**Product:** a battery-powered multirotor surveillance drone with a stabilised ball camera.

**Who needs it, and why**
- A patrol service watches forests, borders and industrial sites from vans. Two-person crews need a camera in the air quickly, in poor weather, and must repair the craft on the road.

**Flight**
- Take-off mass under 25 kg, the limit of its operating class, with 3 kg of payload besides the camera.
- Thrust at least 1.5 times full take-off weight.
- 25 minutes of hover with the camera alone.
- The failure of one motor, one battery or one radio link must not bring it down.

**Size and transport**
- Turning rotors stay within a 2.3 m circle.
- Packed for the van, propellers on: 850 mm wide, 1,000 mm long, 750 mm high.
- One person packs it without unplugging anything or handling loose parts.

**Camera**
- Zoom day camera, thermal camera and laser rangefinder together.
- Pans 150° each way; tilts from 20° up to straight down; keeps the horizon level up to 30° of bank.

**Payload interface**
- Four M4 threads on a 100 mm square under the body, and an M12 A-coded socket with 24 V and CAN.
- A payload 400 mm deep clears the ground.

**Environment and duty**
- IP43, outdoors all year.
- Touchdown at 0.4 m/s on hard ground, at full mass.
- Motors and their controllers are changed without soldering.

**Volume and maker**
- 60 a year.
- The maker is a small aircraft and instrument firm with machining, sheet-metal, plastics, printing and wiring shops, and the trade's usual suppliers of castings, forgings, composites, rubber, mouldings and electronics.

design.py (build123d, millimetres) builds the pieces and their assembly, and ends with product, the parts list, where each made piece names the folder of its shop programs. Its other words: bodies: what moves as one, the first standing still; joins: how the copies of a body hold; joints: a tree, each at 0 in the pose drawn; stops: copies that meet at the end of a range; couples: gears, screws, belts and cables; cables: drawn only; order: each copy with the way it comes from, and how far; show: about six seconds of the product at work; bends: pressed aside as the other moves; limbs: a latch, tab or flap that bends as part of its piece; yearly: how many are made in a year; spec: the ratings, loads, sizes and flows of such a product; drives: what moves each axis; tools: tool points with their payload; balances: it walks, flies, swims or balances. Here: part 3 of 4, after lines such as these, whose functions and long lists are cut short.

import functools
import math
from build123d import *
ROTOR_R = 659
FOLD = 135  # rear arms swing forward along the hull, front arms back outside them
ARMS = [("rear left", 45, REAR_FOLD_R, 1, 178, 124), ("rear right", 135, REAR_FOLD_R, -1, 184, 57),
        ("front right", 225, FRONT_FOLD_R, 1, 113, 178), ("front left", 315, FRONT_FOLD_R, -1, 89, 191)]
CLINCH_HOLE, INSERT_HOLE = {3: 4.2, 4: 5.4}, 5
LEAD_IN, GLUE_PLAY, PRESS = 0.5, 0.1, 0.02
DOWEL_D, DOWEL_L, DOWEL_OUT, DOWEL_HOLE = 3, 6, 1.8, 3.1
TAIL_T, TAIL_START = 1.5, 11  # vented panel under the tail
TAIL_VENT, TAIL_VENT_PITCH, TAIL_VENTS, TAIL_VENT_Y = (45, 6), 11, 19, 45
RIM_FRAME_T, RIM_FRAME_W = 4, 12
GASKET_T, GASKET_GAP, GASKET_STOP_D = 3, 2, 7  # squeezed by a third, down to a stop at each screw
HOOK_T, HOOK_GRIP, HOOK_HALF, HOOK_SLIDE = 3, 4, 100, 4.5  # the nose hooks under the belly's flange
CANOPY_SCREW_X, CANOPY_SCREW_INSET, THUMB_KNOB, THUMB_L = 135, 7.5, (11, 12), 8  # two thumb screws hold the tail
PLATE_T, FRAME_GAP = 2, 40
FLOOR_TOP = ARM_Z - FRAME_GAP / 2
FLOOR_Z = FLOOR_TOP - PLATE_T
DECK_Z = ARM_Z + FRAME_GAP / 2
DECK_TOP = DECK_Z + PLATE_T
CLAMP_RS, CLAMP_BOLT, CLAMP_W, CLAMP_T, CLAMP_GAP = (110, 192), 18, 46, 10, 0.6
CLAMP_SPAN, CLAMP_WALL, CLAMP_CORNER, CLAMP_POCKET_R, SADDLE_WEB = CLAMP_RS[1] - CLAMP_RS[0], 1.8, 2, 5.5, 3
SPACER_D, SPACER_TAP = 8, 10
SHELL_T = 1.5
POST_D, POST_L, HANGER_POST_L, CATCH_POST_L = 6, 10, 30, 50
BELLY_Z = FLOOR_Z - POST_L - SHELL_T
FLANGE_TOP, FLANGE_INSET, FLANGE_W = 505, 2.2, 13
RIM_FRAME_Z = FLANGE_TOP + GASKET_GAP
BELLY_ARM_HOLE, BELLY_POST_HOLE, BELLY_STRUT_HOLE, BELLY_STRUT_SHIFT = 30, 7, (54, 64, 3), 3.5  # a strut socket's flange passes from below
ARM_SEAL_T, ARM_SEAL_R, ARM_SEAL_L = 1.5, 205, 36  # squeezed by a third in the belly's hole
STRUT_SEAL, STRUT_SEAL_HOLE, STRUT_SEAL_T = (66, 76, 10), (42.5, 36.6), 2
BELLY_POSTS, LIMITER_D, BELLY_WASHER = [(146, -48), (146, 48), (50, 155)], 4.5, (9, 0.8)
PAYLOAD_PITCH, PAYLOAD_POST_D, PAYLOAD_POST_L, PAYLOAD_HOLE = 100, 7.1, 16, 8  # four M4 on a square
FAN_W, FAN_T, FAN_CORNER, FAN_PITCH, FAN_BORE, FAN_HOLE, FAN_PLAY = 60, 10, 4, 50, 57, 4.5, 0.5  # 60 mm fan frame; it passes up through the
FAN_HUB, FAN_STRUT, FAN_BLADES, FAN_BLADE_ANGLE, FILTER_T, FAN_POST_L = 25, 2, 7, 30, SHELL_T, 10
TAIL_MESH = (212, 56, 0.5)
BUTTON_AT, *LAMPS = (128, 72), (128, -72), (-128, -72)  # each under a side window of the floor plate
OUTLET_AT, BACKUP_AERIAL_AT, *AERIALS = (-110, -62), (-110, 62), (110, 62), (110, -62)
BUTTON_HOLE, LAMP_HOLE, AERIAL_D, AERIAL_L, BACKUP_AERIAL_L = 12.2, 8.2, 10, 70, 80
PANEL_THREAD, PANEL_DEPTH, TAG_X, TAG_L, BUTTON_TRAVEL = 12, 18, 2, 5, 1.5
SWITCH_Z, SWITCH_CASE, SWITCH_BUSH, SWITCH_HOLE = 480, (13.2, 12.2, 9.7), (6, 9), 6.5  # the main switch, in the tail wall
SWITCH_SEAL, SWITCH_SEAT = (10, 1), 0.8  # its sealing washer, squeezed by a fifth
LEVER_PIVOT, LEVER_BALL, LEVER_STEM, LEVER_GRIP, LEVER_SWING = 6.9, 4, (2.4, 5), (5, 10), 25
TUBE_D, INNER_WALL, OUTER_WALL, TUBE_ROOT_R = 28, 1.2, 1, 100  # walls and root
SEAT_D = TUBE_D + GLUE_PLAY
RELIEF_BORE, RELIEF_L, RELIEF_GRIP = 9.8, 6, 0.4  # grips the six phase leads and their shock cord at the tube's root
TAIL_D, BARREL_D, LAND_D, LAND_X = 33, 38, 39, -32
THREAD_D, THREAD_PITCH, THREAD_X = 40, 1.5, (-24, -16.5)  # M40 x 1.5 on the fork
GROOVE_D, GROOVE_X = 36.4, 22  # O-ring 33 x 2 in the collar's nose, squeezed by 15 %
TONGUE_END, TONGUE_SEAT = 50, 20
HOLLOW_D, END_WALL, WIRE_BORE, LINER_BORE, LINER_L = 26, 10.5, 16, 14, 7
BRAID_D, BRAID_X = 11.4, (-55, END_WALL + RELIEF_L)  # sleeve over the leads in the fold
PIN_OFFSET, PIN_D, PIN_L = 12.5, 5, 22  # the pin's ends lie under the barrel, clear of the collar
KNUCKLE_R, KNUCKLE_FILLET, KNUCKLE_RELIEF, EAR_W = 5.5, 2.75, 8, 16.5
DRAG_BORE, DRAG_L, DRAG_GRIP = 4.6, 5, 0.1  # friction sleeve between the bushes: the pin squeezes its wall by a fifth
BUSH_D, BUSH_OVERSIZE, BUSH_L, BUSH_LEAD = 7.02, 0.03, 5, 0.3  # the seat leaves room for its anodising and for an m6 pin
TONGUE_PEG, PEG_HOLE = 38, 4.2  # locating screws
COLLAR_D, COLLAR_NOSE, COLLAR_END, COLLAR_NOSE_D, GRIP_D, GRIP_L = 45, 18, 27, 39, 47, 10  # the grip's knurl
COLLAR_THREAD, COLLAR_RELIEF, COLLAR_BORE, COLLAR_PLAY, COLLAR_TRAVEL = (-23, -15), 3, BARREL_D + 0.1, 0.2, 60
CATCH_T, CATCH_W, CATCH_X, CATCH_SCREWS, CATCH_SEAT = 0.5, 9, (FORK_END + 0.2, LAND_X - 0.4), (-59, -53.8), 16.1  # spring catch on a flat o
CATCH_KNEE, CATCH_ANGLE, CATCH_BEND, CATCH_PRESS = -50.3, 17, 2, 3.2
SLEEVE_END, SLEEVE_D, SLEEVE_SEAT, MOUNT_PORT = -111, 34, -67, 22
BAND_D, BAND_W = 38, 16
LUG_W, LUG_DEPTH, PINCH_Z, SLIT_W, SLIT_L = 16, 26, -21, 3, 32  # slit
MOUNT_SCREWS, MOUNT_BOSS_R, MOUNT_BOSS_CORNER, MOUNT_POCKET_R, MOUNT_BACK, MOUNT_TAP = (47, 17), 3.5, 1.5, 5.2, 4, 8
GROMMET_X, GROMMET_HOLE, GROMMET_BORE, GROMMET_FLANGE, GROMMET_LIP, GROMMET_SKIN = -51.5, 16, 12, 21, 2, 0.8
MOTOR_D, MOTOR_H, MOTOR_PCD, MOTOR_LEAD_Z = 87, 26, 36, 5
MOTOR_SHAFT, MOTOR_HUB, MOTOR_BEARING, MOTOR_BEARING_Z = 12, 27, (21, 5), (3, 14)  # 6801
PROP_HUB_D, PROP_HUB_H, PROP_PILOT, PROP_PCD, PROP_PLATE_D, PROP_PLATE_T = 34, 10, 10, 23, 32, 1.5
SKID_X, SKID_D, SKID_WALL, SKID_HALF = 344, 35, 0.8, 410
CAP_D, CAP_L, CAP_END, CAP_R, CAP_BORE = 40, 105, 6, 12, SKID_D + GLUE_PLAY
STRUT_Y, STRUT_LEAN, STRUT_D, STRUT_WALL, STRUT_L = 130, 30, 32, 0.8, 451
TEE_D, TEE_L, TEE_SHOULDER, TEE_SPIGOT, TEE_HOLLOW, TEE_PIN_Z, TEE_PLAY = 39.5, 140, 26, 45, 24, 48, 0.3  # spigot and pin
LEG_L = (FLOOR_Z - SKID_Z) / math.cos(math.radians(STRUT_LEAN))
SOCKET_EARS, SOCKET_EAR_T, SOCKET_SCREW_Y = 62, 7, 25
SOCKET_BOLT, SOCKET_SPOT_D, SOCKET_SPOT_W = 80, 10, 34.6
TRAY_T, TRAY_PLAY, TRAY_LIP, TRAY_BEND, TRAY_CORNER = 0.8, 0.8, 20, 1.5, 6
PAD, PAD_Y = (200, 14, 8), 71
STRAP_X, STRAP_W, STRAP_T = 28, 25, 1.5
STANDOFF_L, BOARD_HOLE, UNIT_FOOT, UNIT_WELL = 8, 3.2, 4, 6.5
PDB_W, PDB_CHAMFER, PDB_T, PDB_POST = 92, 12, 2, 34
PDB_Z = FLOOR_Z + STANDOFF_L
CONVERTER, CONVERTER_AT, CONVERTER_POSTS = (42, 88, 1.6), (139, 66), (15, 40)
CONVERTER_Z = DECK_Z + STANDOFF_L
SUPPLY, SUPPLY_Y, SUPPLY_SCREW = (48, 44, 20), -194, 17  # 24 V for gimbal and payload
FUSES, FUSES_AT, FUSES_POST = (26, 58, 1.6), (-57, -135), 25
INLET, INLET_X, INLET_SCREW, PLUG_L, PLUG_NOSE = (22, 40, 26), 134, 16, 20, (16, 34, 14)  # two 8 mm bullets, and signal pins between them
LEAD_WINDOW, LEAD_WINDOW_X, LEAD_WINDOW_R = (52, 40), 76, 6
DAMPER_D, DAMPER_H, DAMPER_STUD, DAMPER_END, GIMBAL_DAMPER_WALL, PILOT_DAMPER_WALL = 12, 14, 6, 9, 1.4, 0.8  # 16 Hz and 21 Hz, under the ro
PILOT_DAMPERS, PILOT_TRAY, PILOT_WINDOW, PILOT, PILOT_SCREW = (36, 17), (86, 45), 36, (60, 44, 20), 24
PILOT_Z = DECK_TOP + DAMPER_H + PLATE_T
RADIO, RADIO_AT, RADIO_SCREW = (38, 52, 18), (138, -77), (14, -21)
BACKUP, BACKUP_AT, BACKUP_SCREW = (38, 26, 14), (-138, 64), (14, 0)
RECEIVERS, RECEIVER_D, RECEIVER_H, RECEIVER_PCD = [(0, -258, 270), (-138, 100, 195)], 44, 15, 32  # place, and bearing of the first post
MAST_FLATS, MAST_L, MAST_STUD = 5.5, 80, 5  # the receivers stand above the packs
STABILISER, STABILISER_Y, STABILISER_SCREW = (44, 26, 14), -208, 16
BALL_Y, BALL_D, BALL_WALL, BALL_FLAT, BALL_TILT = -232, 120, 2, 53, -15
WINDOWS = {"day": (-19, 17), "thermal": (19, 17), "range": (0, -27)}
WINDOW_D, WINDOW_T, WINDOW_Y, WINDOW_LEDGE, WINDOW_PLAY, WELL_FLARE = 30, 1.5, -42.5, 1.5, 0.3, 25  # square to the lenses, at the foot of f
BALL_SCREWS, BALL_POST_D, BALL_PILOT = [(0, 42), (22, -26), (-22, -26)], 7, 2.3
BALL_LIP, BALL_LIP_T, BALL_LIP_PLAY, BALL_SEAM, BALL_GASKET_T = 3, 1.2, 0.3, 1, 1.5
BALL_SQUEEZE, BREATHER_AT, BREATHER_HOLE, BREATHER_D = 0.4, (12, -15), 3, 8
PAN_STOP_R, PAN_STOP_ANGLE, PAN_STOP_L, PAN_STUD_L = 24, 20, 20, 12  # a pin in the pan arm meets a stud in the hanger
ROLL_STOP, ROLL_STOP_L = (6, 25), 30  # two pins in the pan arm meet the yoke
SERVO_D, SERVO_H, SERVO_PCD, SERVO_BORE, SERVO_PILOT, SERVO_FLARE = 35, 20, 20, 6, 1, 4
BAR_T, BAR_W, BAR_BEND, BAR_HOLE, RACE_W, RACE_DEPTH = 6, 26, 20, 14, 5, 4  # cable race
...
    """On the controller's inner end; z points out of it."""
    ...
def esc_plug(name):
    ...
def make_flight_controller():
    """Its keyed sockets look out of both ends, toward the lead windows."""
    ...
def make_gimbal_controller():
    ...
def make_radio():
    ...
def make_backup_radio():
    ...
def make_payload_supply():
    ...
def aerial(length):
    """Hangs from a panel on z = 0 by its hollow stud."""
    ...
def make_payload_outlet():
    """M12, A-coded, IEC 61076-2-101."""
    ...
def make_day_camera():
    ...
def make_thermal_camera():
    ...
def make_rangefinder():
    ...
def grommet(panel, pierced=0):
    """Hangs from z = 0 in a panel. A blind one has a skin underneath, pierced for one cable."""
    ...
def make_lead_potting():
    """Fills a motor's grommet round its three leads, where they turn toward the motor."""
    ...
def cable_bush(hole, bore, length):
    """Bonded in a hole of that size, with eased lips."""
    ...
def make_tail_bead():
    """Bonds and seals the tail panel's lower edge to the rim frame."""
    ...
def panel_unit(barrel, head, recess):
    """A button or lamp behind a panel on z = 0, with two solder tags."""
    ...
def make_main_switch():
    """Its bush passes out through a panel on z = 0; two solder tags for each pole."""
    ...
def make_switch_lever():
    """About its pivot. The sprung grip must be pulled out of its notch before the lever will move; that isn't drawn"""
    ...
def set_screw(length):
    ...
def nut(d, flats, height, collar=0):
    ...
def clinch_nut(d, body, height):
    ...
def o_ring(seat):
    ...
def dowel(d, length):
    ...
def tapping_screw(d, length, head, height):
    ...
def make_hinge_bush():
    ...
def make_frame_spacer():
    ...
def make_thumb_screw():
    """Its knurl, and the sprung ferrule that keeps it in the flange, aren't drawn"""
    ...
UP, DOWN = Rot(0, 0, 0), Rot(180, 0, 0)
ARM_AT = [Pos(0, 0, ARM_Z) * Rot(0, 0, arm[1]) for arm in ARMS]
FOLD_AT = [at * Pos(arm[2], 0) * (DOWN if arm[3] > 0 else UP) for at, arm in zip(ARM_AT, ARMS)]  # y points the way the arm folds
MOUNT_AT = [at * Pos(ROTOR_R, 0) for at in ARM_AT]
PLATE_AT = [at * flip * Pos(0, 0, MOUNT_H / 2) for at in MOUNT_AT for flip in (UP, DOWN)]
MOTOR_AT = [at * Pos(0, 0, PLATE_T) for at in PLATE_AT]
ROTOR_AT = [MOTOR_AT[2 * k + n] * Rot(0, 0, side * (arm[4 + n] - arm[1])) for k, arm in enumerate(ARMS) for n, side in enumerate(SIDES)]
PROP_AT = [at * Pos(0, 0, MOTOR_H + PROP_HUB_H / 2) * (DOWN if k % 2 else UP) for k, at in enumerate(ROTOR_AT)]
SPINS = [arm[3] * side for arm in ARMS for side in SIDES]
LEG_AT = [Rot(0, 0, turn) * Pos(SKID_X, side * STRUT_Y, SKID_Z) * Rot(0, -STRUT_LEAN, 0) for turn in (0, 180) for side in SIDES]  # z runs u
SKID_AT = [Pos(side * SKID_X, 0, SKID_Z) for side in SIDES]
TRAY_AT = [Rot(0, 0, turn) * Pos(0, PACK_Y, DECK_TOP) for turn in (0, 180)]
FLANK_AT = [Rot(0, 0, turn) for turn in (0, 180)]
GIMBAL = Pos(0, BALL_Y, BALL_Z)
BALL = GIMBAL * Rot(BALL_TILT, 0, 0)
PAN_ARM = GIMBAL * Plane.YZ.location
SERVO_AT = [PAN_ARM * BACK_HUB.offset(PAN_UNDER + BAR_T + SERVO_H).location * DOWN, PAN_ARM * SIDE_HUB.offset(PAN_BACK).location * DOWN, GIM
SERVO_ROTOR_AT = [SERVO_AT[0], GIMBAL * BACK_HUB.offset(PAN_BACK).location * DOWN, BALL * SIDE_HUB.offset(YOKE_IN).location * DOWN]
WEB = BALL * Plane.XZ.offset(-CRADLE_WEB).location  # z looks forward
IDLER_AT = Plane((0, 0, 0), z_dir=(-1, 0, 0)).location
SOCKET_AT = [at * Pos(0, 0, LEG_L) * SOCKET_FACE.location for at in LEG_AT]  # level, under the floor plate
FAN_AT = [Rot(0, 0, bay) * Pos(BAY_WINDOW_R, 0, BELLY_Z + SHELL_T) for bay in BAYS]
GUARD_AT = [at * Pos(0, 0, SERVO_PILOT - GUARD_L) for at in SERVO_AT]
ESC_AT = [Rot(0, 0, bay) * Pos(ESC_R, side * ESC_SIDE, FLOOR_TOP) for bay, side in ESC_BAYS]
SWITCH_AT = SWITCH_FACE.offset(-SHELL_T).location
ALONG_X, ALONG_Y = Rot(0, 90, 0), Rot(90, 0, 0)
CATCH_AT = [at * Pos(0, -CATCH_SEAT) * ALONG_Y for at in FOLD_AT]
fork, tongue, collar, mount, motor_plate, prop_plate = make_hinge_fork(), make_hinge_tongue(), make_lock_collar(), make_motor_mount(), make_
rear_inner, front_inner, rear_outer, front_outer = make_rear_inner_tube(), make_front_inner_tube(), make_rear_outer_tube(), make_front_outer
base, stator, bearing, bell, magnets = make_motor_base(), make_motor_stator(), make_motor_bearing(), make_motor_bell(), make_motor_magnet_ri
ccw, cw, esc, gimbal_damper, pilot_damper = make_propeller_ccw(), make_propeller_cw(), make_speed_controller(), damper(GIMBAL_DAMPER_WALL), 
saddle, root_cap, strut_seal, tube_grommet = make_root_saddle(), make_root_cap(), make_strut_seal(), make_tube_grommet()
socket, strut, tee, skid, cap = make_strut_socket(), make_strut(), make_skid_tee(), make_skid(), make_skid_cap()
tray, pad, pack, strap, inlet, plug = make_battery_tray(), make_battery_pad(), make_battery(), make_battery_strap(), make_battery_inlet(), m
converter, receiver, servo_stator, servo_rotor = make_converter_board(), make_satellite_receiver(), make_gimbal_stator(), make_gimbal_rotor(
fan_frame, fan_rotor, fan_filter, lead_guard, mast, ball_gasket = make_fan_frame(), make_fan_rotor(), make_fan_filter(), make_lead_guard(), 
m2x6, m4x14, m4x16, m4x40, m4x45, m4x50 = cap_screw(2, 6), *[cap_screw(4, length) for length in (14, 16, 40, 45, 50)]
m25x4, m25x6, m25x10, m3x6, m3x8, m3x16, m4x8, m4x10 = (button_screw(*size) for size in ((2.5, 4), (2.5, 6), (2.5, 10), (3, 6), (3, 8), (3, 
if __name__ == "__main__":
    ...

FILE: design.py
    peg, long_peg, root_peg, seal, m4_nut = set_screw(4), set_screw(6), set_screw(8), o_ring(TAIL_D), nut(4, 7, 3.2, 1)
    pin, bush, roll_pin, frame_dowel, roll_stop = dowel(PIN_D, PIN_L), make_hinge_bush(), ring(4, 2.4, STRUT_D, -STRUT_D / 2), dowel(DOWEL_D, DOWEL_L), dowel(DOWEL_D, ROLL_STOP_L)
    spacer, post, standoff, insert = make_frame_spacer(), ring(POST_D, 3, POST_L), ring(CLINCH_HOLE[3], 3, STANDOFF_L), ring(INSERT_HOLE, 4, 4, -4)
    clinch, small_clinch, gasket_stop, arm_seal = clinch_nut(4, 7.9, 2), clinch_nut(3, 6.3, 1.5), ring(GASKET_STOP_D, 4.2, GASKET_GAP), ring(TUBE_D + 2 * ARM_SEAL_T, SEAT_D, ARM_SEAL_L)
    ball_screw, fan_post, thumb_screw = tapping_screw(2.9, 13, 5.5, 2.4), ring(CLINCH_HOLE[3], 3, FAN_POST_L), make_thumb_screw()
    catch, potting, supply_plug, phase_plug = make_collar_catch(), make_lead_potting(), esc_plug("supply"), esc_plug("phase")
    port_grommet, window, payload_post = grommet(PLATE_T), ring(WINDOW_D, 0, WINDOW_T), ring(PAYLOAD_POST_D, 4, PAYLOAD_POST_L)
    long_post, liner, guard = ring(POST_D, 3, HANGER_POST_L), cable_bush(WIRE_BORE, LINER_BORE, LINER_L), cable_bush(BAR_HOLE, GUARD_BORE, GUARD_L)
    catch_post, catch_washer, limiter, belly_washer = ring(POST_D, 3, CATCH_POST_L), ring(CATCH_WASHER[0], BOARD_HOLE, CATCH_WASHER[1]), ring(LIMITER_D, BOARD_HOLE, SHELL_T), ring(BELLY_WASHER[0], BOARD_HOLE, BELLY_WASHER[1])
    drag, braid, loom_grip = ring(BUSH_D + DRAG_GRIP, DRAG_BORE, DRAG_L, -DRAG_L / 2), ring(BRAID_D, RELIEF_BORE + 0.2, BRAID_X[1] - BRAID_X[0]), ring(HOLLOW_D + RELIEF_GRIP, BRAID_D - RELIEF_GRIP, RELIEF_L)
    lamp, lamp_nut, button_cap, button_nut, link_aerial = panel_unit(8, 10, -3), nut(8, 10, 2), ring(9, 0, 2.8, -1.8), nut(12, 14, 3), aerial(AERIAL_L)
    assembly = Compound(children=[
        Pos(0, 0, FLOOR_Z) * make_floor_plate(),  # Floor plate-1
        Pos(0, 0, DECK_Z) * make_deck_plate(),  # Deck plate-1
        *[at * DOWN * Pos(CLAMP_RS[0], 0) * saddle for at in ARM_AT],  # Root saddle
        *[at * Pos(r, 0, -FRAME_GAP / 2 - DOWEL_OUT) * frame_dowel for at in ARM_AT for r in CLAMP_RS],  # Saddle dowel
        *[Pos(*p, FLOOR_TOP + SADDLE_WEB) * clinch for p in SOCKET_SCREWS],  # Saddle nut
        *[at * Pos(CLAMP_RS[0], 0) * root_cap for at in ARM_AT],  # Root cap
        *[at * Pos(CLAMP_RS[0], 0, FRAME_GAP / 2 - LEAD_IN) * root_peg for at in ARM_AT],  # Root locating screw
        *[Pos(*p, DECK_Z) * m4x45 for p in INNER_BOLTS],  # Inner clamp bolt
        *[Pos(*p, DECK_TOP) * m4x50 for p in OUTER_BOLTS],  # Outer clamp bolt
        *[Pos(*p, DECK_TOP + TRAY_T) * m4x10 for p in CAP_SCREWS],  # Deck screw
        *[Pos(*p, FLOOR_Z) * DOWN * clinch for p in INNER_BOLTS + OUTER_BOLTS],  # Clinch nut
        *[Pos(*p, z) * DOWN * small_clinch for points, z in ((FLOOR_NUTS, FLOOR_Z), (DECK_NUTS, DECK_Z)) for p in points],  # Small clinch nut
        *[Pos(*p, FLOOR_TOP) * spacer for p in SPACER_BOLTS],  # Frame spacer
        *[Pos(*p, DECK_TOP + TRAY_T) * m4x10 for p in SPACER_BOLTS],  # Spacer screw
        *[Pos(*p, FLOOR_TOP) * spacer for p in TIE_POSTS],  # Tie post
        *[Pos(*p, z) * flip * m4x8 for z, flip in ((FLOOR_Z, DOWN), (DECK_TOP, UP)) for p in TIE_POSTS],  # Tie screw
        *[Pos(*p, DECK_TOP) * lead_guard for p in pair(LEAD_WINDOW_X, 0)],  # Lead guard
        *[Pos(*p, FLOOR_TOP - PAYLOAD_POST_L) * payload_post for p in PAYLOAD_POSTS],  # Payload standoff
        Pos(0, 0, 0) * make_belly(),  # Belly-1
        *[Pos(*p, FLOOR_Z - POST_L) * post for p in SHELL_POSTS],  # Belly post
        *[Pos(*p, FLOOR_Z - HANGER_POST_L) * long_post for p in HANGER_POSTS],  # Gimbal post
        *[Pos(*p, FLOOR_Z - CATCH_POST_L) * catch_post for p in CATCH_POSTS],  # Catch post
        *[Pos(*p, FLOOR_TOP) * m3x6 for p in HANGER_POSTS + CATCH_POSTS + SHELL_POSTS],  # Post screw
        *[Pos(*p, BELLY_Z) * limiter for p in SHELL_POSTS],  # Belly limiter
        *[Pos(*p, BELLY_Z - BELLY_WASHER[1]) * belly_washer for p in SHELL_POSTS],  # Belly washer
        *[Pos(*p, BELLY_Z - BELLY_WASHER[1]) * DOWN * m3x8 for p in SHELL_POSTS],  # Belly screw
        *[Pos(*p) * port_grommet for p in [(0, BALL_Y, FLOOR_TOP), *[(*p, DECK_TOP) for p in DECK_PORTS]]],  # Plate grommet
        *[at * fan_frame for at in FAN_AT],  # Fan frame
        *[at * fan_rotor for at in FAN_AT],  # Fan rotor
        *[at * Pos(0, 0, -FILTER_T) * fan_filter for at in FAN_AT],  # Fan filter mesh
        *[Pos(*p, FLOOR_TOP - FAN_POST_L) * fan_post for p in FAN_SCREWS],  # Fan standoff
        *[Pos(*p, FLOOR_Z - FAN_T - FILTER_T) * DOWN * m3x8 for p in FAN_SCREWS],  # Fan screw
        Pos(0, BALL_Y, BELLY_Z + SHELL_T) * grommet(SHELL_T, LOOM_D),  # Belly grommet-1
        Pos(*BUTTON_AT, BELLY_Z) * panel_unit(12, 14, 2.6),  # Safety button-1
        Pos(*BUTTON_AT, BELLY_Z) * button_cap,  # Button cap-1
        SWITCH_AT * make_main_switch(),  # Main switch-1
        SWITCH_AT * Pos(0, 0, LEVER_PIVOT) * Rot(LEVER_SWING / 2, 0, 0) * make_switch_lever(),  # Switch cap-1
        SWITCH_FACE.location * ring(SWITCH_SEAL[0], SWITCH_BUSH[0], SWITCH_SEAL[1]),  # Switch seal-1
        SWITCH_FACE.offset(SWITCH_SEAT).location * nut(SWITCH_BUSH[0], 8, 2),  # Switch nut-1
        Pos(*OUTLET_AT, BELLY_Z) * make_payload_outlet(),  # Payload socket-1
        *[Pos(*p, BELLY_Z + SHELL_T) * button_nut for p in (BUTTON_AT, OUTLET_AT)],  # Large panel nut
        Pos(*LAMPS[0], BELLY_Z) * lamp,  # Port lamp-1
        Pos(*LAMPS[1], BELLY_Z) * lamp,  # Starboard lamp-1
        *[Pos(*p, BELLY_Z) * link_aerial for p in AERIALS],  # Aerial
        Pos(*BACKUP_AERIAL_AT, BELLY_Z) * aerial(BACKUP_AERIAL_L),  # Backup aerial-1
        *[Pos(*p, BELLY_Z + SHELL_T) * lamp_nut for p in (*LAMPS, *AERIALS, BACKUP_AERIAL_AT)],  # Small panel nut
        Pos(0, 0, 0) * make_canopy(),  # Canopy-1
        TAIL_PLANE.offset(-TAIL_T).location * make_tail_panel(),  # Tail panel-1
        TAIL_PLANE.location * Pos(0, TAIL_VENT_Y) * case(TAIL_MESH),  # Tail mesh-1
        Pos(0, 0, RIM_FRAME_Z) * make_rim_frame(),  # Rim frame-1
        Pos(0, 0, HOOK_TOP - HOOK_T) * make_nose_hook(),  # Nose hook-1
        Pos(0, 0, RIM_FRAME_Z - GASKET_T) * make_gasket(),  # Canopy gasket-1
        *[Pos(*p, FLANGE_TOP) * gasket_stop for p in CANOPY_SCREWS],  # Gasket stop
        Pos(0, 0, 0) * make_tail_bead(),  # Tail bead-1
        *[at * Pos(BELLY_STRUT_SHIFT, 0, BELLY_Z - FLOOR_Z - STRUT_SEAL_T) * strut_seal for at in SOCKET_AT],  # Strut seal
        *[Pos(*p, RIM_FRAME_Z + RIM_FRAME_T) * insert for p in CANOPY_SCREWS],  # Rim insert
        *[Pos(*p, HOOK_TOP) * DOWN * thumb_screw for p in CANOPY_SCREWS],  # Canopy thumb screw

        *[at * Pos(TUBE_ROOT_R, 0) * rear_inner for at in ARM_AT[:2]],  # Rear inner tube

        *[at * Pos(TUBE_ROOT_R, 0) * front_inner for at in ARM_AT[2:]],  # Front inner tube
        *[at * Pos(ARM_SEAL_R, 0) * ALONG_X * arm_seal for at in ARM_AT],  # Arm seal
        *[at * Pos(TUBE_ROOT_R, 0) * tube_grommet for at in ARM_AT],  # Tube grommet
        *[at * fork for at in FOLD_AT],  # Hinge fork
        *[at * tongue for at in FOLD_AT],  # Hinge tongue
        *[at * collar for at in FOLD_AT],  # Lock collar
        *[at * Pos(0, PIN_OFFSET, -PIN_L / 2) * pin for at in FOLD_AT],  # Hinge pin
        *[at * Pos(0, PIN_OFFSET, side * (EAR_W - BUSH_L) / 2) * bush for at in FOLD_AT for side in SIDES],  # Hinge bush
        *[at * Pos(0, PIN_OFFSET) * drag for at in FOLD_AT],  # Friction sleeve
        *[at * Rot(0, way * 90, 0) * Pos(0, 0, END_WALL - LINER_L) * liner for way in (-1, 1) for at in FOLD_AT],  # Wire liner
        *[at * Pos(END_WALL, 0) * ALONG_X * loom_grip for at in FOLD_AT],  # Loom grip
        *[at * Pos(BRAID_X[0], 0) * ALONG_X * braid for at in FOLD_AT],  # Loom sleeve
        *[at * Pos(GROOVE_X, 0) * ALONG_X * seal for at in FOLD_AT],  # Collar O-ring
        *[at * catch for at in CATCH_AT],  # Collar catch
        *[at * Pos(x, 0, CATCH_T) * m25x4 for at in CATCH_AT for x in CATCH_SCREWS],  # Collar catch screw
        *[at * Pos(TONGUE_PEG, 0.2 - TAIL_D / 2) * ALONG_Y * peg for at in FOLD_AT],  # Hinge locating screw
        *[at * Pos(TONGUE_SEAT, 0) * rear_outer for at in FOLD_AT[:2]],  # Rear outer tube
        *[at * Pos(TONGUE_SEAT, 0) * front_outer for at in FOLD_AT[2:]],  # Front outer tube
        *[at * mount for at in MOUNT_AT],  # Motor mount
        *[at * Pos(BAND_X, -LUG_W / 2, PINCH_Z) * ALONG_Y * m4x16 for at in MOUNT_AT],  # Pinch screw
        *[at * Pos(BAND_X, 0, BAND_D / 2 - LEAD_IN) * long_peg for at in MOUNT_AT],  # Mount locating screw
        *[at * motor_plate for at in PLATE_AT],  # Motor plate
        *[at * Pos(*p) * m3x8 for at in MOTOR_AT for p in corners(*MOUNT_SCREWS)],  # Plate screw
        *[at * Pos(GROMMET_X, 0) * port_grommet for at in MOTOR_AT],  # Motor grommet
        *[at * Pos(GROMMET_X, 0) * potting for at in MOTOR_AT],  # Lead potting
        *[at * base for at in MOTOR_AT],  # Motor base
        *[at * stator for at in MOTOR_AT],  # Motor stator
        *[at * Pos(0, 0, z) * bearing for at in MOTOR_AT for z in MOTOR_BEARING_Z],  # Motor bearing
        *[at * bell for at in ROTOR_AT],  # Motor bell
        *[at * magnets for at in ROTOR_AT],  # Motor magnet ring
        *[at * Pos(*p) * DOWN * m4x8 for at in PLATE_AT for p in MOTOR_SCREWS],  # Motor screw
        *[at * ccw for at, spin in zip(PROP_AT, SPINS) if spin > 0],  # Propeller CCW
        *[at * cw for at, spin in zip(PROP_AT, SPINS) if spin < 0],  # Propeller CW
        *[at * Pos(0, 0, MOTOR_H + PROP_HUB_H) * prop_plate for at in ROTOR_AT],  # Propeller plate
        *[at * Pos(*p, MOTOR_H + PROP_HUB_H + PROP_PLATE_T) * m3x16 for at in ROTOR_AT for p in PROP_SCREWS],  # Propeller screw

        *[at * Pos(0, 0, LEG_L) * socket for at in LEG_AT],  # Strut socket
        *[at * Pos(*p, DOWEL_OUT - DOWEL_L) * frame_dowel for at in SOCKET_AT for p in pair(0, SOCKET_SCREW_Y)],  # Socket dowel
        *[Pos(*p, FLOOR_Z - SOCKET_EAR_T) * DOWN * m4x14 for p in SOCKET_SCREWS],  # Inner socket screw
        *[Pos(*p, FLOOR_Z - SOCKET_EAR_T) * DOWN * m4x16 for p in SPACER_BOLTS],  # Outer socket screw
        *[at * Pos(0, 0, TEE_SHOULDER) * Rot(0, -90, 0) * strut for at in LEG_AT],  # Strut
        *[at * Pos(0, -SOCKET_SPOT_W / 2, LEG_L - SOCKET_BOLT) * ALONG_Y * m4x40 for at in LEG_AT],  # Strut bolt
        *[at * Pos(0, SOCKET_SPOT_W / 2, LEG_L - SOCKET_BOLT) * ALONG_Y * DOWN * m4_nut for at in LEG_AT],  # Strut nut
        *[at * tee for at in LEG_AT],  # Skid tee
        *[at * Pos(0, 0, TEE_PIN_Z) * ALONG_Y * roll_pin for at in LEG_AT],  # Tee pin
        *[at * Pos(0, -SKID[2] / 2) * Rot(0, 0, 90) * skid for at in SKID_AT],  # Skid
        *[at * Rot(0, -90, 0) * ALONG_Y * flip * Pos(0, 0, SKID_HALF - CAP_L) * cap for at in SKID_AT for flip in (UP, DOWN)],  # Skid cap

        *[at * esc for at in ESC_AT],  # Speed controller
        *[at * esc_socket("supply").location * supply_plug for at in ESC_AT],  # Supply plug
        *[at * esc_socket("phase").location * phase_plug for at in ESC_AT],  # Phase plug
        Pos(0, SUPPLY_Y, FLOOR_TOP) * make_payload_supply(),  # Payload converter-1
        *[Pos(*p, FLOOR_TOP + UNIT_FOOT) * m3x8 for p in FLOOR_NUTS],  # Controller screw
        Pos(0, 0, PDB_Z) * make_power_board(),  # Power board-1
        Pos(*FUSES_AT, PDB_Z) * make_fuse_board(),  # Fuse board-1
        *[at * Pos(*CONVERTER_AT, CONVERTER_Z) * converter for at in FLANK_AT],  # Converter board
        *[Pos(*p, z) * standoff for points, z in ((FLOOR_BOARD_SCREWS, FLOOR_Z), (CONVERTER_SCREWS, DECK_Z)) for p in points],  # Board standoff
        *[Pos(*p, z) * m3x6 for points, z in ((FLOOR_BOARD_SCREWS[:4], PDB_Z + PDB_T), (FLOOR_BOARD_SCREWS[4:], PDB_Z + FUSES[2]), (CONVERTER_SCREWS, CONVERTER_Z + CONVERTER[2])) for p in points],  # Board screw
        *[at * tray for at in TRAY_AT],  # Battery tray
        *[at * Pos(0, side * PAD_Y, TRAY_T) * pad for at in TRAY_AT for side in SIDES],  # Battery pad
        *[at * Pos(0, 0, TRAY_T + PAD[2]) * pack for at in TRAY_AT],  # Battery
        *[at * Pos(side * STRAP_X, 0, -PLATE_T) * strap for at in TRAY_AT for side in SIDES],  # Battery strap
        *[at * Pos(INLET_X, 0, DECK_TOP) * inlet for at in FLANK_AT],  # Battery inlet
        *[at * Pos(INLET_X, 0, DECK_TOP + INLET[2]) * plug for at in FLANK_AT],  # Battery plug
        Pos(*RADIO_AT, DECK_TOP) * make_radio(),  # Radio-1
        Pos(*BACKUP_AT, DECK_TOP) * make_backup_radio(),  # Backup radio-1
        Pos(0, STABILISER_Y, DECK_TOP) * make_gimbal_controller(),  # Gimbal controller-1
        *[Pos(*p, DECK_TOP + UNIT_FOOT) * m3x8 for p in UNIT_SCREWS],  # Unit screw
        *[Pos(*p, DECK_TOP) * pilot_damper for p in corners(*PILOT_DAMPERS)],  # Pilot damper
        Pos(0, 0, PILOT_Z - PLATE_T) * make_pilot_tray(),  # Pilot tray-1
        Pos(0, 0, PILOT_Z) * make_flight_controller(),  # Flight controller-1
        *[Pos(*p, PILOT_Z - PLATE_T) * DOWN * m3x6 for p in pair(PILOT_SCREW, PILOT_DAMPERS[1])],  # Pilot screw
        *[Pos(*p, PILOT_Z) * m3x6 for p in corners(*PILOT_DAMPERS)],  # Pilot tray screw
        *[Pos(*p, DECK_TOP) * mast for p in MASTS],  # Receiver post
        *[Pos(x, y, DECK_TOP + MAST_L) * Rot(0, 0, bearing) * receiver for x, y, bearing in RECEIVERS],  # Satellite receiver
        *[Pos(*p, DECK_Z) * DOWN * m3x8 for p in MASTS],  # Receiver screw

        *[Pos(*p, FLOOR_Z - HANGER_POST_L) * DOWN * gimbal_damper for p in HANGER_POSTS],  # Gimbal damper
        Pos(0, BALL_Y, HANGER_Z) * make_gimbal_hanger(),  # Gimbal hanger-1
        *[Pos(*p, HANGER_Z) * DOWN * m3x6 for p in HANGER_POSTS],  # Hanger screw
        *[Pos(*p, FLOOR_Z - CATCH_POST_L - CATCH_WASHER[1]) * catch_washer for p in CATCH_POSTS],  # Catch washer
        *[Pos(*p, FLOOR_Z - CATCH_POST_L - CATCH_WASHER[1]) * DOWN * m3x6 for p in CATCH_POSTS],  # Catch screw
        Pos(0, BALL_Y, HANGER_Z + PLATE_T) * Pos(*PAN_STUD) * DOWN * ring(DOWEL_D, 0, PAN_STUD_L),  # Pan stop stud-1
        GIMBAL * Pos(*PAN_STOP, PAN_UNDER) * dowel(DOWEL_D, PAN_STOP_L),  # Pan stop pin-1
        *[GIMBAL * Pos(side * ROLL_STOP[0], PAN_BACK + BAR_T, ROLL_STOP[1]) * ALONG_Y * roll_stop for side in SIDES],  # Roll stop pin
        *[at * servo_stator for at in SERVO_AT],  # Gimbal stator
        *[at * servo_rotor for at in SERVO_ROTOR_AT],  # Gimbal rotor
        *[at * Pos(*p) * m25x6 for at in (SERVO_AT[0] * Pos(0, 0, -PLATE_T) * DOWN, SERVO_ROTOR_AT[2] * Pos(0, 0, SERVO_H + CRADLE_T)) for p in SERVO_SCREWS],  # Short gimbal screw
        *[at * Pos(*p) * m25x10 for k in (0, 1) for at in (SERVO_ROTOR_AT[k] * Pos(0, 0, SERVO_H + BAR_T), SERVO_AT[k + 1] * Pos(0, 0, -BAR_T) * DOWN) for p in SERVO_SCREWS],  # Long gimbal screw
        *[at * guard for at in GUARD_AT],  # Cable guard
        PAN_ARM * make_pan_arm(),  # Pan arm-1
        GIMBAL * make_roll_yoke(),  # Roll yoke-1
        GIMBAL * IDLER_AT * Pos(0, 0, YOKE_IN + BAR_T - IDLER[2]) * ring(IDLER[1], 10.7, IDLER[2]),  # Tilt bearing outer-1
        GIMBAL * IDLER_AT * Pos(0, 0, YOKE_IN + BAR_T - IDLER[2]) * ring(10.6, IDLER[0], IDLER[2]),  # Tilt bearing inner-1
        BALL * IDLER_AT * Pos(0, 0, AXLE_L - CRADLE_IDLER) * make_tilt_axle(),  # Tilt axle-1
        BALL * IDLER_AT * Pos(0, 0, -CRADLE_IDLER - CRADLE_T) * DOWN * clinch,  # Axle nut-1
        BALL * make_camera_cradle(),  # Camera cradle-1
        WEB * Pos(*WINDOWS["day"]) * make_day_camera(),  # Day camera-1
        WEB * Pos(*WINDOWS["thermal"]) * make_thermal_camera(),  # Thermal camera-1
        WEB * Pos(*WINDOWS["range"]) * make_rangefinder(),  # Rangefinder-1
        WEB * Pos(0, HUB_Z) * case((HUB[0], HUB[2], HUB[1]), radius=1),  # Camera hub-1
        *[WEB * Pos(*p, -CRADLE_T) * DOWN * m2x6 for p in LENS_SCREWS],  # Camera screw
        BALL * make_ball_front(),  # Ball front-1
        BALL * make_ball_rear(),  # Ball rear-1
        *[BALL * Pos(0, BALL_GASKET_T / 2) * ALONG_Y * flip * Pos(0, 0, -BALL_GASKET_T / 2) * ball_gasket for flip in (UP, DOWN)],  # Ball gasket
        BALL * Pos(GLANDS[0][2], 0) * ALONG_X * o_ring(SERVO_D),  # Motor O-ring-1
        BALL * Pos(GLANDS[1][2], 0) * ALONG_X * o_ring(IDLER[0]),  # Axle O-ring-1
        SERVO_AT[2] * ring(SERVO_BORE + 2 * BUNG_SQUEEZE, LOOM_D, BUNG_Z[1] - BUNG_Z[0], BUNG_Z[0]),  # Loom bung-1
        BALL * Pos(BALL_WALL - BALL_FLAT, *BREATHER_AT) * ALONG_X * ring(BREATHER_D, 0, 0.3),  # Breather patch-1
        *[WEB * Pos(*p, -CRADLE_T - BALL_WALL) * DOWN * ball_screw for p in BALL_SCREWS],  # Ball screw
        BALL * window_at("day") * window,  # Day window-1
        BALL * window_at("thermal") * window,  # Thermal window-1
        BALL * window_at("range") * window,  # Laser window-1
    ])


# ---- Product
def copies(name, first, last=None):
    return [f"{name}-{n}" for n in range(first, (last or first) + 1)]


def batch(name, k, size):
    """The copies of the k-th set of that size, counted from 0."""
    return copies(name, k * size + 1, (k + 1) * size)


def spot(at, x=0, y=0, z=0):
    return [round(v, 3) for v in (at * Pos(x, y, z)).position]


def heading(at, x=0, y=0, z=0):
    return [round(v, 5) for v in ((at * Pos(x, y, z)).position - at.position).normalized()]


def made(folder, material, finish, **more):
    return {"folder": folder, "material": material, "finish": finish, **more}


def unit(name, material, finish, grams, threads=(), **more):
    return {"bought": name, "material": material, "finish": finish, "grams": grams, **({"threads": list(threads)} if threads else {}), **more}


def thread(d, start, end, male=False, pitch=None):
    return {"male": male, "d": d, "pitch": pitch or {2: 0.4, 2.5: 0.45, 3: 0.5, 4: 0.7}[d], "from": list(start), "to": list(end)}


def tapped(d, holes, start, end):
    return [thread(d, (*p, start), (*p, end)) for p in holes]


def put(what, way, travel, **more):
    return {"put": what if isinstance(what, list) else [what], "from": list(way), "travel": travel, **more}


def group(name, first, *steps):
    return {"group": name, "steps": [{"put": first if isinstance(first, list) else [first]}, *steps]}


GREY, BLACK, BRIGHT, CAP_GREY = "#c4c5ba paint", "black paint", "aluminium", "#aeafa6 rubber"
ALLOY, HARD_ALLOY, SHEET_ALLOY, SPRING_STRIP = "aluminium 6061-T6", "aluminium 7075-T6", "aluminium 5052-H32", "stainless spring steel 301"
OUTRUNNER = "brushless outrunner motor 87 x 26, 100 rpm/V, 44.4 V, 3 N m peak"
SERVO = "hollow-shaft brushless gimbal motor 35 x 20 with built-in driver and 12-bit encoder, CAN, 24 V, 0.2 N m peak"
CONNECTOR = "keyed anti-spark battery connector, 2 poles of 8 mm, 60 V 150 A, and 4 signal pins"
BUTTON = "sealed latching push switch M12, 2 A, with solder tags"
SWITCH = "sealed toggle switch with a locking lever (pull to move), two poles, 2 A, bush M6 x 0.75, with solder tags"
FAN = "axial fan 60 x 10 with a sealed brushless motor, 12 V 2 W, 27 m3/h"
TILT_BEARING = "sealed ball bearing 688-2RS, 8 x 16 x 5, greased for life"
ABOVE, BELOW = (0, 0, 1), (0, 0, -1)
LEVELS = ("upper", "lower")

PIECES = {
    "Canopy": made("canopy", "ASA", GREY),
    "Tail panel": made("tail_panel", "ASA", GREY),
    "Rim frame": made("rim_frame", "ASA", "light grey plastic"),
    "Nose hook": made("nose_hook", "ASA", "light grey plastic"),
    "Canopy gasket": made("gasket", "foam", "black foam"),
    "Strut seal": made("strut_seal", "foam", "grey foam"),
    "Belly": made("belly", "ASA", GREY),
    "Floor plate": made("floor_plate", ALLOY, BRIGHT),
    "Deck plate": made("deck_plate", ALLOY, BRIGHT),
    "Root saddle": made("root_saddle", ALLOY, BRIGHT),
    "Root cap": made("root_cap", ALLOY, BRIGHT),
    "Battery tray": made("battery_tray", SHEET_ALLOY, BRIGHT),
    "Battery pad": made("battery_pad", "foam", "black foam"),
    "Pilot tray": made("pilot_tray", ALLOY, BRIGHT),
    "Lead guard": made("lead_guard", "PA12", "black plastic"),
    "Power board": made("power_board", "FR4", "green plastic"),
    "Converter board": made("converter_board", "FR4", "green plastic"),
    "Fuse board": made("fuse_board", "FR4", "green plastic"),
    "Rear inner tube": made("rear_inner_tube", ALLOY, GREY),
    "Front inner tube": made("front_inner_tube", ALLOY, GREY),
    "Rear outer tube": made("rear_outer_tube", ALLOY, GREY),
    "Front outer tube": made("front_outer_tube", ALLOY, GREY),
    "Hinge fork": made("hinge_fork", HARD_ALLOY, GREY, threads=[thread(THREAD_D, *[(x, 0, 0) for x in THREAD_X], True, THREAD_PITCH)]),
    "Hinge tongue": made("hinge_tongue", HARD_ALLOY, GREY),
    "Lock collar": made("lock_collar", ALLOY, GREY, threads=[thread(THREAD_D, *[(x, 0, 0) for x in COLLAR_THREAD], False, THREAD_PITCH)]),
    "Collar catch": made("collar_catch", SPRING_STRIP, "stainless steel"),
    "Motor mount": made("motor_mount", ALLOY, GREY),
    "Motor plate": made("motor_plate", ALLOY, GREY),
    "Propeller plate": made("propeller_plate", ALLOY, BLACK),
    "Strut socket": made("strut_socket", ALLOY, GREY),
    "Strut": made("strut", HARD_ALLOY, GREY),
    "Skid tee": made("skid_tee", "PA12", GREY),
    "Skid": made("skid", ALLOY, GREY),
    "Skid cap": made("skid_cap", "rubber EPDM", CAP_GREY),
    "Gimbal hanger": made("gimbal_hanger", ALLOY, BLACK),
    "Pan arm": made("pan_arm", ALLOY, BLACK),
    "Roll yoke": made("roll_yoke", ALLOY, BLACK),
    "Tilt axle": made("tilt_axle", "stainless steel 303", "stainless steel"),
    "Camera cradle": made("camera_cradle", SHEET_ALLOY, BRIGHT),
    "Ball front": made("ball_front", "PA12", BLACK),
    "Ball rear": made("ball_rear", "PA12", BLACK),
    "Ball gasket": made("ball_gasket", "foam", "black foam"),

    "Motor base": unit(OUTRUNNER, "aluminium", BRIGHT, 42, tapped(4, MOTOR_SCREWS, 0, 6.5)),
    "Motor stator": unit(OUTRUNNER, "steel", "copper", 118),
    "Motor bearing": unit(OUTRUNNER, "steel", "steel", 6),
    "Motor bell": unit(OUTRUNNER, "aluminium", BRIGHT, 38, tapped(3, PROP_SCREWS, MOTOR_H, MOTOR_H - 6)),
    "Motor magnet ring": unit(OUTRUNNER, "steel", "blackened steel", 65),
    "Propeller CCW": unit("carbon propeller 28 x 9.2, anticlockwise", "carbon fibre", "#262626 plastic", 100),
    "Propeller CW": unit("carbon propeller 28 x 9.2, clockwise", "carbon fibre", "#262626 plastic", 100),
    "Speed controller": unit("brushless speed controller, 12 cells, 60 A, 100 A peak, with XT60 and MR60 sockets", "aluminium", BLACK, 85),
    "Supply plug": unit("keyed connector XT60, 2 poles, 60 A, plug", "PA6", "#d9a521 plastic", 3.4),
    "Phase plug": unit("keyed connector MR60, 3 poles, 60 A, plug", "PA6", "#d9a521 plastic", 4.6),
    "Battery": unit("smart lithium polymer battery pack 44.4 V 16 Ah in a hard case, with protection board, fuse, 150 A output switch, thermistor and CAN gauge", "plastic", "#2c3a55 plastic", 4550),
    "Battery strap": unit("hook-and-loop battery strap, webbing 25 mm", "fabric", "black fabric", 14, flexible=True),
    "Battery inlet": unit(CONNECTOR + ", socket", "PA6", "#d9a521 plastic", 36),
    "Battery plug": unit(CONNECTOR + ", plug", "PA6", "#d9a521 plastic", 32),
    "Flight controller": unit("flight controller with three inertial units, barometer and sounder, 5 V 3 W", "plastic", "black plastic", 75, tapped(3, pair(PILOT_SCREW, PILOT_DAMPERS[1]), 0, 6)),
    "Gimbal controller": unit("three-axis gimbal controller, CAN, 24 V 2 W", "aluminium", BLACK, 22),
    "Payload converter": unit("step-down converter module, 30 to 60 V in, 24 V 6 A out", "aluminium", BLACK, 65),
    "Radio": unit("2.4 GHz video and command radio with two aerial sockets, 12 V 6 W", "aluminium", BLACK, 58),
    "Backup radio": unit("868 MHz command radio, 12 V 2 W", "aluminium", BLACK, 18),
    **{name: unit(f"{band} bulkhead aerial, stud M8 x 0.75", "plastic", "black plastic", grams, [thread(8, (0, 0, 0), (0, 0, PANEL_THREAD), True, 0.75)])
       for name, band, grams in (("Aerial", "2.4 GHz", 9), ("Backup aerial", "868 MHz", 10))},
    "Satellite receiver": unit("satellite receiver for two-aerial heading, with compass, 5 V 0.5 W", "plastic", "black plastic", 28, tapped(3, RECEIVER_HOLES, 0, 6)),
    "Receiver post": unit("aluminium hexagon spacer M3 x 80, male and female", "aluminium", BRIGHT, 5.5, [thread(3, (0, 0, 0), (0, 0, SPACER_TAP)), thread(3, (0, 0, MAST_L), (0, 0, MAST_L + MAST_STUD), True)]),
    "Fan frame": unit(FAN, "PBT-GF30", "black plastic", 16),
    "Fan rotor": unit(FAN, "PBT-GF30", "black plastic", 10),
    "Fan filter mesh": unit("framed stainless steel filter mesh for a 60 mm fan", "stainless steel", "blackened steel", 4),
    "Main switch": unit(SWITCH, "brass", "nickel", 5, [thread(SWITCH_BUSH[0], (0, 0, 0), (0, 0, SWITCH_BUSH[1]), True, 0.75)]),
    "Switch cap": unit(SWITCH, "brass", "nickel", 1.8),
    "Switch seal": unit("rubber sealing washer 6 x 10 x 1, EPDM", "rubber EPDM", "black rubber", 0.06),
    "Switch nut": unit("panel nut M6 x 0.75", "brass", "nickel", 0.45, [thread(SWITCH_BUSH[0], (0, 0, 0), (0, 0, 2), False, 0.75)]),
    "Payload socket": unit("sealed panel socket M12, A-coded, 4 pins, 4 A", "brass", "nickel", 12, [thread(12, (0, 0, 0), (0, 0, PANEL_THREAD), True, 0.75)]),
    "Safety button": unit(BUTTON, "stainless steel", "stainless steel", 5, [thread(12, (0, 0, 0), (0, 0, PANEL_THREAD), True, 0.75)]),
    "Button cap": unit(BUTTON, "stainless steel", "stainless steel", 0.8),
    "Large panel nut": unit("panel nut M12 x 0.75", "brass", "nickel", 1.5, [thread(12, (0, 0, 0), (0, 0, 3), False, 0.75)]),
    "Port lamp": unit("panel lamp 8 mm, LED, 5 V 0.1 W, red", "brass", "red plastic", 4, [thread(8, (0, 0, 0), (0, 0, PANEL_THREAD), True, 0.75)]),
    "Starboard lamp": unit("panel lamp 8 mm, LED, 5 V 0.1 W, green", "brass", "green plastic", 4, [thread(8, (0, 0, 0), (0, 0, PANEL_THREAD), True, 0.75)]),
    "Small panel nut": unit("panel nut M8 x 0.75", "brass", "nickel", 0.6, [thread(8, (0, 0, 0), (0, 0, 2), False, 0.75)]),
    "Gimbal stator": unit(SERVO, "aluminium", BLACK, 33, tapped(2.5, SERVO_SCREWS, 0, 5)),
    "Gimbal rotor": unit(SERVO, "aluminium", BLACK, 25, tapped(2.5, SERVO_SCREWS, SERVO_H, SERVO_H - 5)),
    "Tilt bearing outer": unit(TILT_BEARING, "steel", "steel", 2.7),
    "Tilt bearing inner": unit(TILT_BEARING, "steel", "steel", 1.1),
    "Day camera": unit("block camera 1080p, 10 x zoom, 12 V 3 W", "aluminium", BLACK, 130, tapped(2, pair(*CAMERA_SCREWS["day"]), 0, 6)),
    "Thermal camera": unit("thermal camera core 640 x 512 with lens, 5 V 1 W", "aluminium", BLACK, 45, tapped(2, pair(*CAMERA_SCREWS["thermal"]), 0, 6)),
    "Rangefinder": unit("laser rangefinder module, class 1, 5 V 1 W", "aluminium", BLACK, 45, tapped(2, pair(*CAMERA_SCREWS["range"]), 0, 6)),
    "Camera hub": unit("camera interface module with inertial sensor, 24 V 1 W", "plastic", "black plastic", 4),
    "Day window": unit("coated glass window 30 x 1.5", "glass", "#1d6b60 paint", 2.7),
    "Thermal window": unit("germanium window 30 x 1.5", "glass", "#1b4f49 paint", 5.6),
    "Laser window": unit("coated glass window 30 x 1.5, infrared", "glass", "#101214 paint", 2.7),
    **{name: unit(f"hollow silicone vibration mount 12 x 14 M3, {rate} N/mm, stud 6 mm and tapped hole", "silicone", finish, 2, [thread(3, (0, 0, 0), (0, 0, -DAMPER_STUD), True), thread(3, (0, 0, DAMPER_H), (0, 0, DAMPER_H - 5))])
       for name, rate, finish in (("Pilot damper", 0.4, "white rubber"), ("Gimbal damper", 2, "black rubber"))},
    **dict.fromkeys(("Motor grommet", "Plate grommet"), unit("rubber grommet for a 16 mm hole, 16 x 12, 2 mm panel", "rubber", "black rubber", 1.4, flexible=True)),
    "Belly grommet": unit("rubber grommet, blind, for a 16 mm hole, 16 x 12, 1.5 mm panel", "rubber", "black rubber", 1.5, flexible=True),
    "Lead potting": unit("polyurethane adhesive sealant, one dose", "resin", "black rubber", 0.5),
    "Friction sleeve": unit("polyurethane sleeve 7 x 4.6 x 5, 90 Shore A", "TPU", "black rubber", 0.14),
    "Hinge pin": unit("hardened and ground dowel pin ISO 8734, 5 m6 x 22, 60 HRC", "hardened steel", "steel", 3.4),
    "Loom sleeve": unit("braided aramid cable sleeve, bore 10, 72 long", "fabric", "black fabric", 1.2, flexible=True),
    "Loom grip": unit("rubber cable bush for a 26 mm bore, bore 11, 6 long", "rubber", "black rubber", 3.1),
    "Loom bung": unit("silicone single-wire seal for a 6 mm bore", "silicone", "black rubber", 0.1),
    "Breather patch": unit("self-adhesive vent membrane on a polyester backing, 8 mm", "PET", "white plastic", 0.02),
    "Belly limiter": unit("stainless compression limiter M3, 4.5 x 1.5", "stainless steel", "stainless steel", 0.1),
    "Belly washer": unit("large washer M3, 9 x 0.8", "stainless steel", "stainless steel", 0.35),
    "Catch washer": unit("mudguard washer M3, 12 x 1", "stainless steel", "blackened steel", 0.8),
    "Catch post": unit("aluminium round spacer M3 x 50, threaded, outside 6", "aluminium", BLACK, 2.9, [thread(3, (0, 0, 0), (0, 0, CATCH_POST_L))]),
    "Canopy thumb screw": unit("captive knurled thumb screw M4 x 8", "stainless steel", "stainless steel", 6, [thread(4, (0, 0, 0), (0, 0, -THUMB_L), True)]),
    "Hinge bush": unit("PTFE-lined plain bush, 5 bore, 7 outside, 5 long", "steel", "steel", 0.7),
    "Tee pin": unit("slotted spring pin ISO 8752 4 x 32", "spring steel", "stainless steel", 1.9),
    **dict.fromkeys(("Frame spacer", "Tie post"), unit("aluminium round spacer M4 x 40, threaded at both ends, outside 8", "aluminium", BRIGHT, 4.3,
                                                       [thread(4, (0, 0, z), (0, 0, z + SPACER_TAP)) for z in (0, FRAME_GAP - SPACER_TAP)])),
    "Belly post": unit("aluminium round spacer M3 x 10, threaded, outside 6", "aluminium", BRIGHT, 0.6, [thread(3, (0, 0, 0), (0, 0, POST_L))]),
    "Gimbal post": unit("aluminium round spacer M3 x 30, threaded, outside 6", "aluminium", BLACK, 1.7, [thread(3, (0, 0, 0), (0, 0, HANGER_POST_L))]),
    "Wire liner": unit("plastic cable bush, 14 bore, for a 16 mm hole, 7 long", "ABS", "black plastic", 0.4),
    "Cable guard": unit("plastic cable bush, 12 bore, for a 14 mm hole, 3 long", "ABS", "black plastic", 0.12),
    "Tube grommet": unit("rubber plug grommet for a 25.6 mm bore, bore 9.8", "rubber", "black rubber", 4),
    "Arm seal": unit("closed-cell foam tape 36 x 1.5, self-adhesive, one turn", "foam", "#c4c5ba foam", 0.7),
    "Tail bead": unit("polyurethane adhesive sealant, one bead", "resin", "grey rubber", 9),
    "Gasket stop": unit("plastic round spacer M4 x 2, plain, outside 7", "ABS", "black plastic", 0.05),
    "Strut nut": unit("all-metal prevailing-torque lock nut M4", "stainless steel", "stainless steel", 0.9, [thread(4, (0, 0, 0), (0, 0, 4.2))]),
    "Tail mesh": unit("stainless steel filter mesh 212 x 56, with an adhesive border", "stainless steel", "blackened steel", 5),

    # Screws in metal threads, the dampers' studs and the tilt axle go in with medium threadlocker. It cracks ASA, so the belly and fan screws have a nylon patch and the thumb screws run dry.
    **{name: {"bought": size} for name, size in {
        "Inner clamp bolt": "ISO4762 M4x45", "Outer clamp bolt": "ISO4762 M4x50", "Strut bolt": "ISO4762 M4x40", "Pinch screw": "ISO4762 M4x16", "Camera screw": "ISO4762 M2x6",
        "Inner socket screw": "ISO4762 M4x14", "Outer socket screw": "ISO4762 M4x16", "Collar catch screw": "ISO7380 M2.5x4", "Tie screw": "ISO7380 M4x8",
        "Spacer screw": "ISO7380 M4x10", "Deck screw": "ISO7380 M4x10", "Motor screw": "ISO7380 M4x8", "Short gimbal screw": "ISO7380 M2.5x6", "Long gimbal screw": "ISO7380 M2.5x10",
        **dict.fromkeys(("Belly screw", "Receiver screw", "Plate screw", "Controller screw", "Unit screw", "Fan screw"), "ISO7380 M3x8"),
        **dict.fromkeys(("Post screw", "Board screw", "Pilot screw", "Pilot tray screw", "Hanger screw", "Catch screw"), "ISO7380 M3x6"),
        "Hinge locating screw": "ISO4026 M4x4", "Mount locating screw": "ISO4026 M4x6", "Root locating screw": "ISO4026 M4x8", "Ball screw": "TAPPING 2.9x13",
        **dict.fromkeys(("Clinch nut", "Saddle nut", "Axle nut"), "CLINCH M4"), "Small clinch nut": "CLINCH M3", "Board standoff": "STANDOFF M3x8", "Fan standoff": "STANDOFF M3x10", "Payload standoff": "STANDOFF M4x16", "Rim insert": "INSERT M4x4",
        "Saddle dowel": "ISO2338 3x6", "Socket dowel": "ISO2338 3x6", "Pan stop pin": "ISO2338 3x20", "Roll stop pin": "ISO2338 3x30", "Pan stop stud": "STUD M3x12",
        "Collar O-ring": "ORING 33x2", "Motor O-ring": "ORING 35x2", "Axle O-ring": "ORING 8x2"}.items()},
    "Propeller screw": {"bought": "ISO7380 M3x16", "finish": "blackened steel"},
}


def tube_name(kind, k):
    return f"{('Rear', 'Front')[k // 2]} {kind} tube-{k % 2 + 1}"


def propeller_name(m):
    return f"Propeller {'CCW' if SPINS[m] > 0 else 'CW'}-{m // 2 + 1}"


def rotor_name(m):
    return f"{ARMS[m // 2][0]} {LEVELS[m % 2]} rotor"


def motor_parts(m):
    return [f"Motor base-{m + 1}", f"Motor stator-{m + 1}", *batch("Motor bearing", m, 2), f"Motor bell-{m + 1}", f"Motor magnet ring-{m + 1}"]


def parked(k, bearing):
    """Both propellers of an arm, turned by hand to that bearing."""
    return {rotor_name(2 * k + n): SPINS[2 * k + n] * (bearing - ARMS[k][4 + n]) % 180 for n in (0, 1)}


COLLAR_TURN = 360 * COLLAR_TRAVEL / THREAD_PITCH
PARK_BEARINGS = [19, 161, 13, 167]  # for the propellers that an arm swings past
CENTRE = [0, BALL_Y, BALL_Z]
SADDLE_NUTS = [[f"Saddle nut-{n}" for n, p in enumerate(SOCKET_SCREWS, 1) if polar(p[0], -arm[1], p[1])[0] > CLAMP_RS[0]] for arm in ARMS]
BODIES, JOINTS, JOINS, STOPS, DRIVES, BENDS, COUPLES, LIMBS = {"frame": ["Floor plate-1"]}, [], [], [], [], [], [], []
for k, (name, bearing, fold_r, *_) in enumerate(ARMS):
    at, n, reach = FOLD_AT[k], k + 1, ROTOR_R + SLEEVE_END - fold_r - COLLAR_END  # the collar is captive between the tongue's cone and the motor mount
    BODIES[f"{name} arm"] = [f"Hinge tongue-{n}", *batch("Hinge bush", k, 2), f"Friction sleeve-{n}", f"Hinge locating screw-{n}", f"Wire liner-{n + 4}", f"Loom grip-{n}", f"Loom sleeve-{n}",
                             tube_name("outer", k), f"Motor mount-{n}", f"Pinch screw-{n}", f"Mount locating screw-{n}",
                             *[copy for piece, size in (("Motor plate", 2), ("Plate screw", 8), ("Motor grommet", 2), ("Lead potting", 2), ("Motor base", 2), ("Motor stator", 2), ("Motor bearing", 4), ("Motor screw", 8)) for copy in batch(piece, k, size)]]
    BODIES[f"{name} collar"] = [f"Lock collar-{n}", f"Collar O-ring-{n}"]
    pressed = {f"{name} catch": CATCH_PRESS}
    LIMBS += [{"name": f"{name} catch", "of": f"Collar catch-{n}", "box": [[CATCH_KNEE, -CATCH_W, -1], [0, CATCH_W, 2 * CATCH_RISE]], "at": spot(CATCH_AT[k], CATCH_KNEE, 0, CATCH_T / 2),
               "axis": heading(CATCH_AT[k], y=1), "range": [0, CATCH_PRESS]}]
    # The collar locks the arm straight; at any other angle the friction sleeve holds it with 1.4 N m. The collar leaves the fork's thread after four and a half turns and then slides
    JOINTS += [{"name": f"{name} fold", "type": "hinge", "on": "frame", "moves": f"{name} arm", "at": spot(at, 0, PIN_OFFSET), "axis": heading(at, z=1), "range": [0, FOLD],
                "after": {**pressed, f"{name} lock.turn": COLLAR_TURN, **parked(k, bearing), **parked(3 - k, PARK_BEARINGS[k])}, "holds_by": [f"Friction sleeve-{n}", f"Hinge pin-{n}"]},
               {"name": f"{name} lock", "type": "turn-slide", "on": f"{name} arm", "moves": f"{name} collar", "at": spot(at), "axis": heading(at, x=1), "range": {"slide": [0, reach], "turn": [0, 360 * reach / THREAD_PITCH]},
                "after": pressed, "holds_by": [f"Collar catch-{n}", f"Lock collar-{n}"]}]
    COUPLES += [{"follows": f"{name} lock.slide", "drive": f"{name} lock.turn", "ratio": THREAD_PITCH / 360, "between": [f"Lock collar-{n}", f"Hinge fork-{n}"]}]
    STOPS += [{"joint": f"{name} fold", "at": end, "between": [f"Hinge tongue-{n}", f"Hinge fork-{n}"]} for end in (0, FOLD)]
    STOPS += [{"joint": f"{name} lock.slide", "at": end, "between": [f"Lock collar-{n}", piece]} for end, piece in ((0, f"Hinge tongue-{n}"), (reach, f"Motor mount-{n}"))]
    BENDS += [[f"Loom sleeve-{n}", piece] for piece in (f"Wire liner-{n}", f"Hinge fork-{n}", f"Collar catch-{n}", *batch("Collar catch screw", k, 2), tube_name("inner", k))]  # it bends with the fold and stays in the fork's bore
    JOINS += [[tube_name("inner", k), f"Hinge fork-{n}", "glue"], [tube_name("outer", k), f"Hinge tongue-{n}", "glue"], [f"Motor mount-{n}", tube_name("outer", k), "clamp"],
              [f"Hinge pin-{n}", f"Hinge fork-{n}", "press"], *[[bush, f"Hinge tongue-{n}", "press"] for bush in batch("Hinge bush", k, 2)],
              [f"Wire liner-{n}", f"Hinge fork-{n}", "glue"], [f"Wire liner-{n + 4}", f"Hinge tongue-{n}", "glue"], [f"Friction sleeve-{n}", f"Hinge tongue-{n}", "press"],
              [f"Loom grip-{n}", f"Hinge tongue-{n}", "press"], [f"Loom sleeve-{n}", f"Loom grip-{n}", "press"],
              *[[pin, f"Root saddle-{n}", "press"] for pin in (*batch("Saddle dowel", k, 2), *SADDLE_NUTS[k])], *[[pin, f"Strut socket-{n}", "press"] for pin in batch("Socket dowel", k, 2)],
              [f"Arm seal-{n}", tube_name("inner", k), "glue"], [f"Tube grommet-{n}", tube_name("inner", k), "press"], [f"Strut seal-{n}", "Belly-1", "glue"],
              [f"Skid tee-{n}", f"Skid-{k // 2 + 1}", "glue"], [f"Skid tee-{n}", f"Strut-{n}", "glue"], [f"Tee pin-{n}", f"Strut-{n}", "press"], [f"Skid cap-{n}", f"Skid-{k // 2 + 1}", "glue"],
              [f"Battery pad-{n}", f"Battery tray-{k // 2 + 1}", "glue"]]
for m, at in enumerate(MOTOR_AT):
    BODIES[rotor_name(m)] = [*motor_parts(m)[-2:], propeller_name(m), f"Propeller plate-{m + 1}", *batch("Propeller screw", m, 4)]
    JOINTS.append({"name": rotor_name(m), "type": "hinge", "on": f"{ARMS[m // 2][0]} arm", "moves": rotor_name(m), "at": spot(at), "axis": [0, 0, SPINS[m]]})
    DRIVES.append({"joint": rotor_name(m), "by": [f"Motor stator-{m + 1}", f"Motor magnet ring-{m + 1}"], "rated": 1.9, "peak": 3, "speed": 6 * 3700})
    JOINS += [*[[f"Motor grommet-{m + 1}", f"{piece}-{m + 1}", "glue"] for piece in ("Lead potting", "Motor plate")],
              *[[f"{kind} plug-{m + 1}", f"Speed controller-{m + 1}", "press"] for kind in ("Supply", "Phase")]]  # held by their spring contacts, pulled by hand
BODIES["button"], BODIES["switch"] = ["Button cap-1"], ["Switch cap-1"]
JOINTS += [{"name": "safety button", "type": "slide", "on": "frame", "moves": "button", "at": [*BUTTON_AT, BELLY_Z], "axis": [0, 0, 1], "range": [0, BUTTON_TRAVEL], "holds_by": ["Button cap-1", "Safety button-1"]},
           {"name": "main switch", "type": "hinge", "on": "frame", "moves": "switch", "at": spot(SWITCH_AT, z=LEVER_PIVOT), "axis": [-1, 0, 0], "range": [0, LEVER_SWING], "holds_by": ["Switch cap-1", "Main switch-1"]}]
STOPS += [{"joint": "main switch", "at": end, "between": ["Switch cap-1", "Main switch-1"]} for end in (0, LEVER_SWING)]
for n, at in enumerate(FAN_AT, 1):
    BODIES[f"fan {n}"] = [f"Fan rotor-{n}"]
    JOINTS.append({"name": f"fan {n}", "type": "hinge", "on": "frame", "moves": f"fan {n}", "at": spot(at), "axis": [0, 0, 1]})
    DRIVES.append({"joint": f"fan {n}", "by": [f"Fan frame-{n}", f"Fan rotor-{n}"], "rated": 0.001, "peak": 0.002, "speed": 6 * 4500})
WINDOW_NAMES = ["Day window-1", "Thermal window-1", "Laser window-1"]
CAMERA_NAMES = ["Day camera-1", "Thermal camera-1", "Rangefinder-1"]
PAN_ARM_PINS = ["Pan stop pin-1", *copies("Roll stop pin", 1, 2)]
BODIES["pan arm"] = ["Gimbal rotor-1", "Pan arm-1", "Gimbal stator-2", "Cable guard-2", *PAN_ARM_PINS, *copies("Long gimbal screw", 1, 6)]
BODIES["roll yoke"] = ["Gimbal rotor-2", "Roll yoke-1", "Gimbal stator-3", "Tilt bearing outer-1", "Cable guard-3", "Loom bung-1", *copies("Long gimbal screw", 7, 12)]
BODIES["camera ball"] = ["Gimbal rotor-3", "Camera cradle-1", "Tilt bearing inner-1", "Tilt axle-1", "Axle nut-1", "Camera hub-1", "Ball front-1", "Ball rear-1", *CAMERA_NAMES, *WINDOW_NAMES,
                         "Motor O-ring-1", "Axle O-ring-1", "Breather patch-1", *copies("Ball gasket", 1, 2), *copies("Short gimbal screw", 4, 6), *copies("Camera screw", 1, 6), *copies("Ball screw", 1, 3)]
# The stops keep the loom from winding up when the gimbal is handled without power; the controller halts 2 degrees short of each.
PAN_END = round(180 - 2 * math.degrees(math.asin(DOWEL_D / 2 / PAN_STOP_R)), 1)
ROLL_END = round(math.degrees(math.acos((BAR_W + DOWEL_D) / 2 / math.hypot(*ROLL_STOP)) - math.atan2(*ROLL_STOP)), 1)
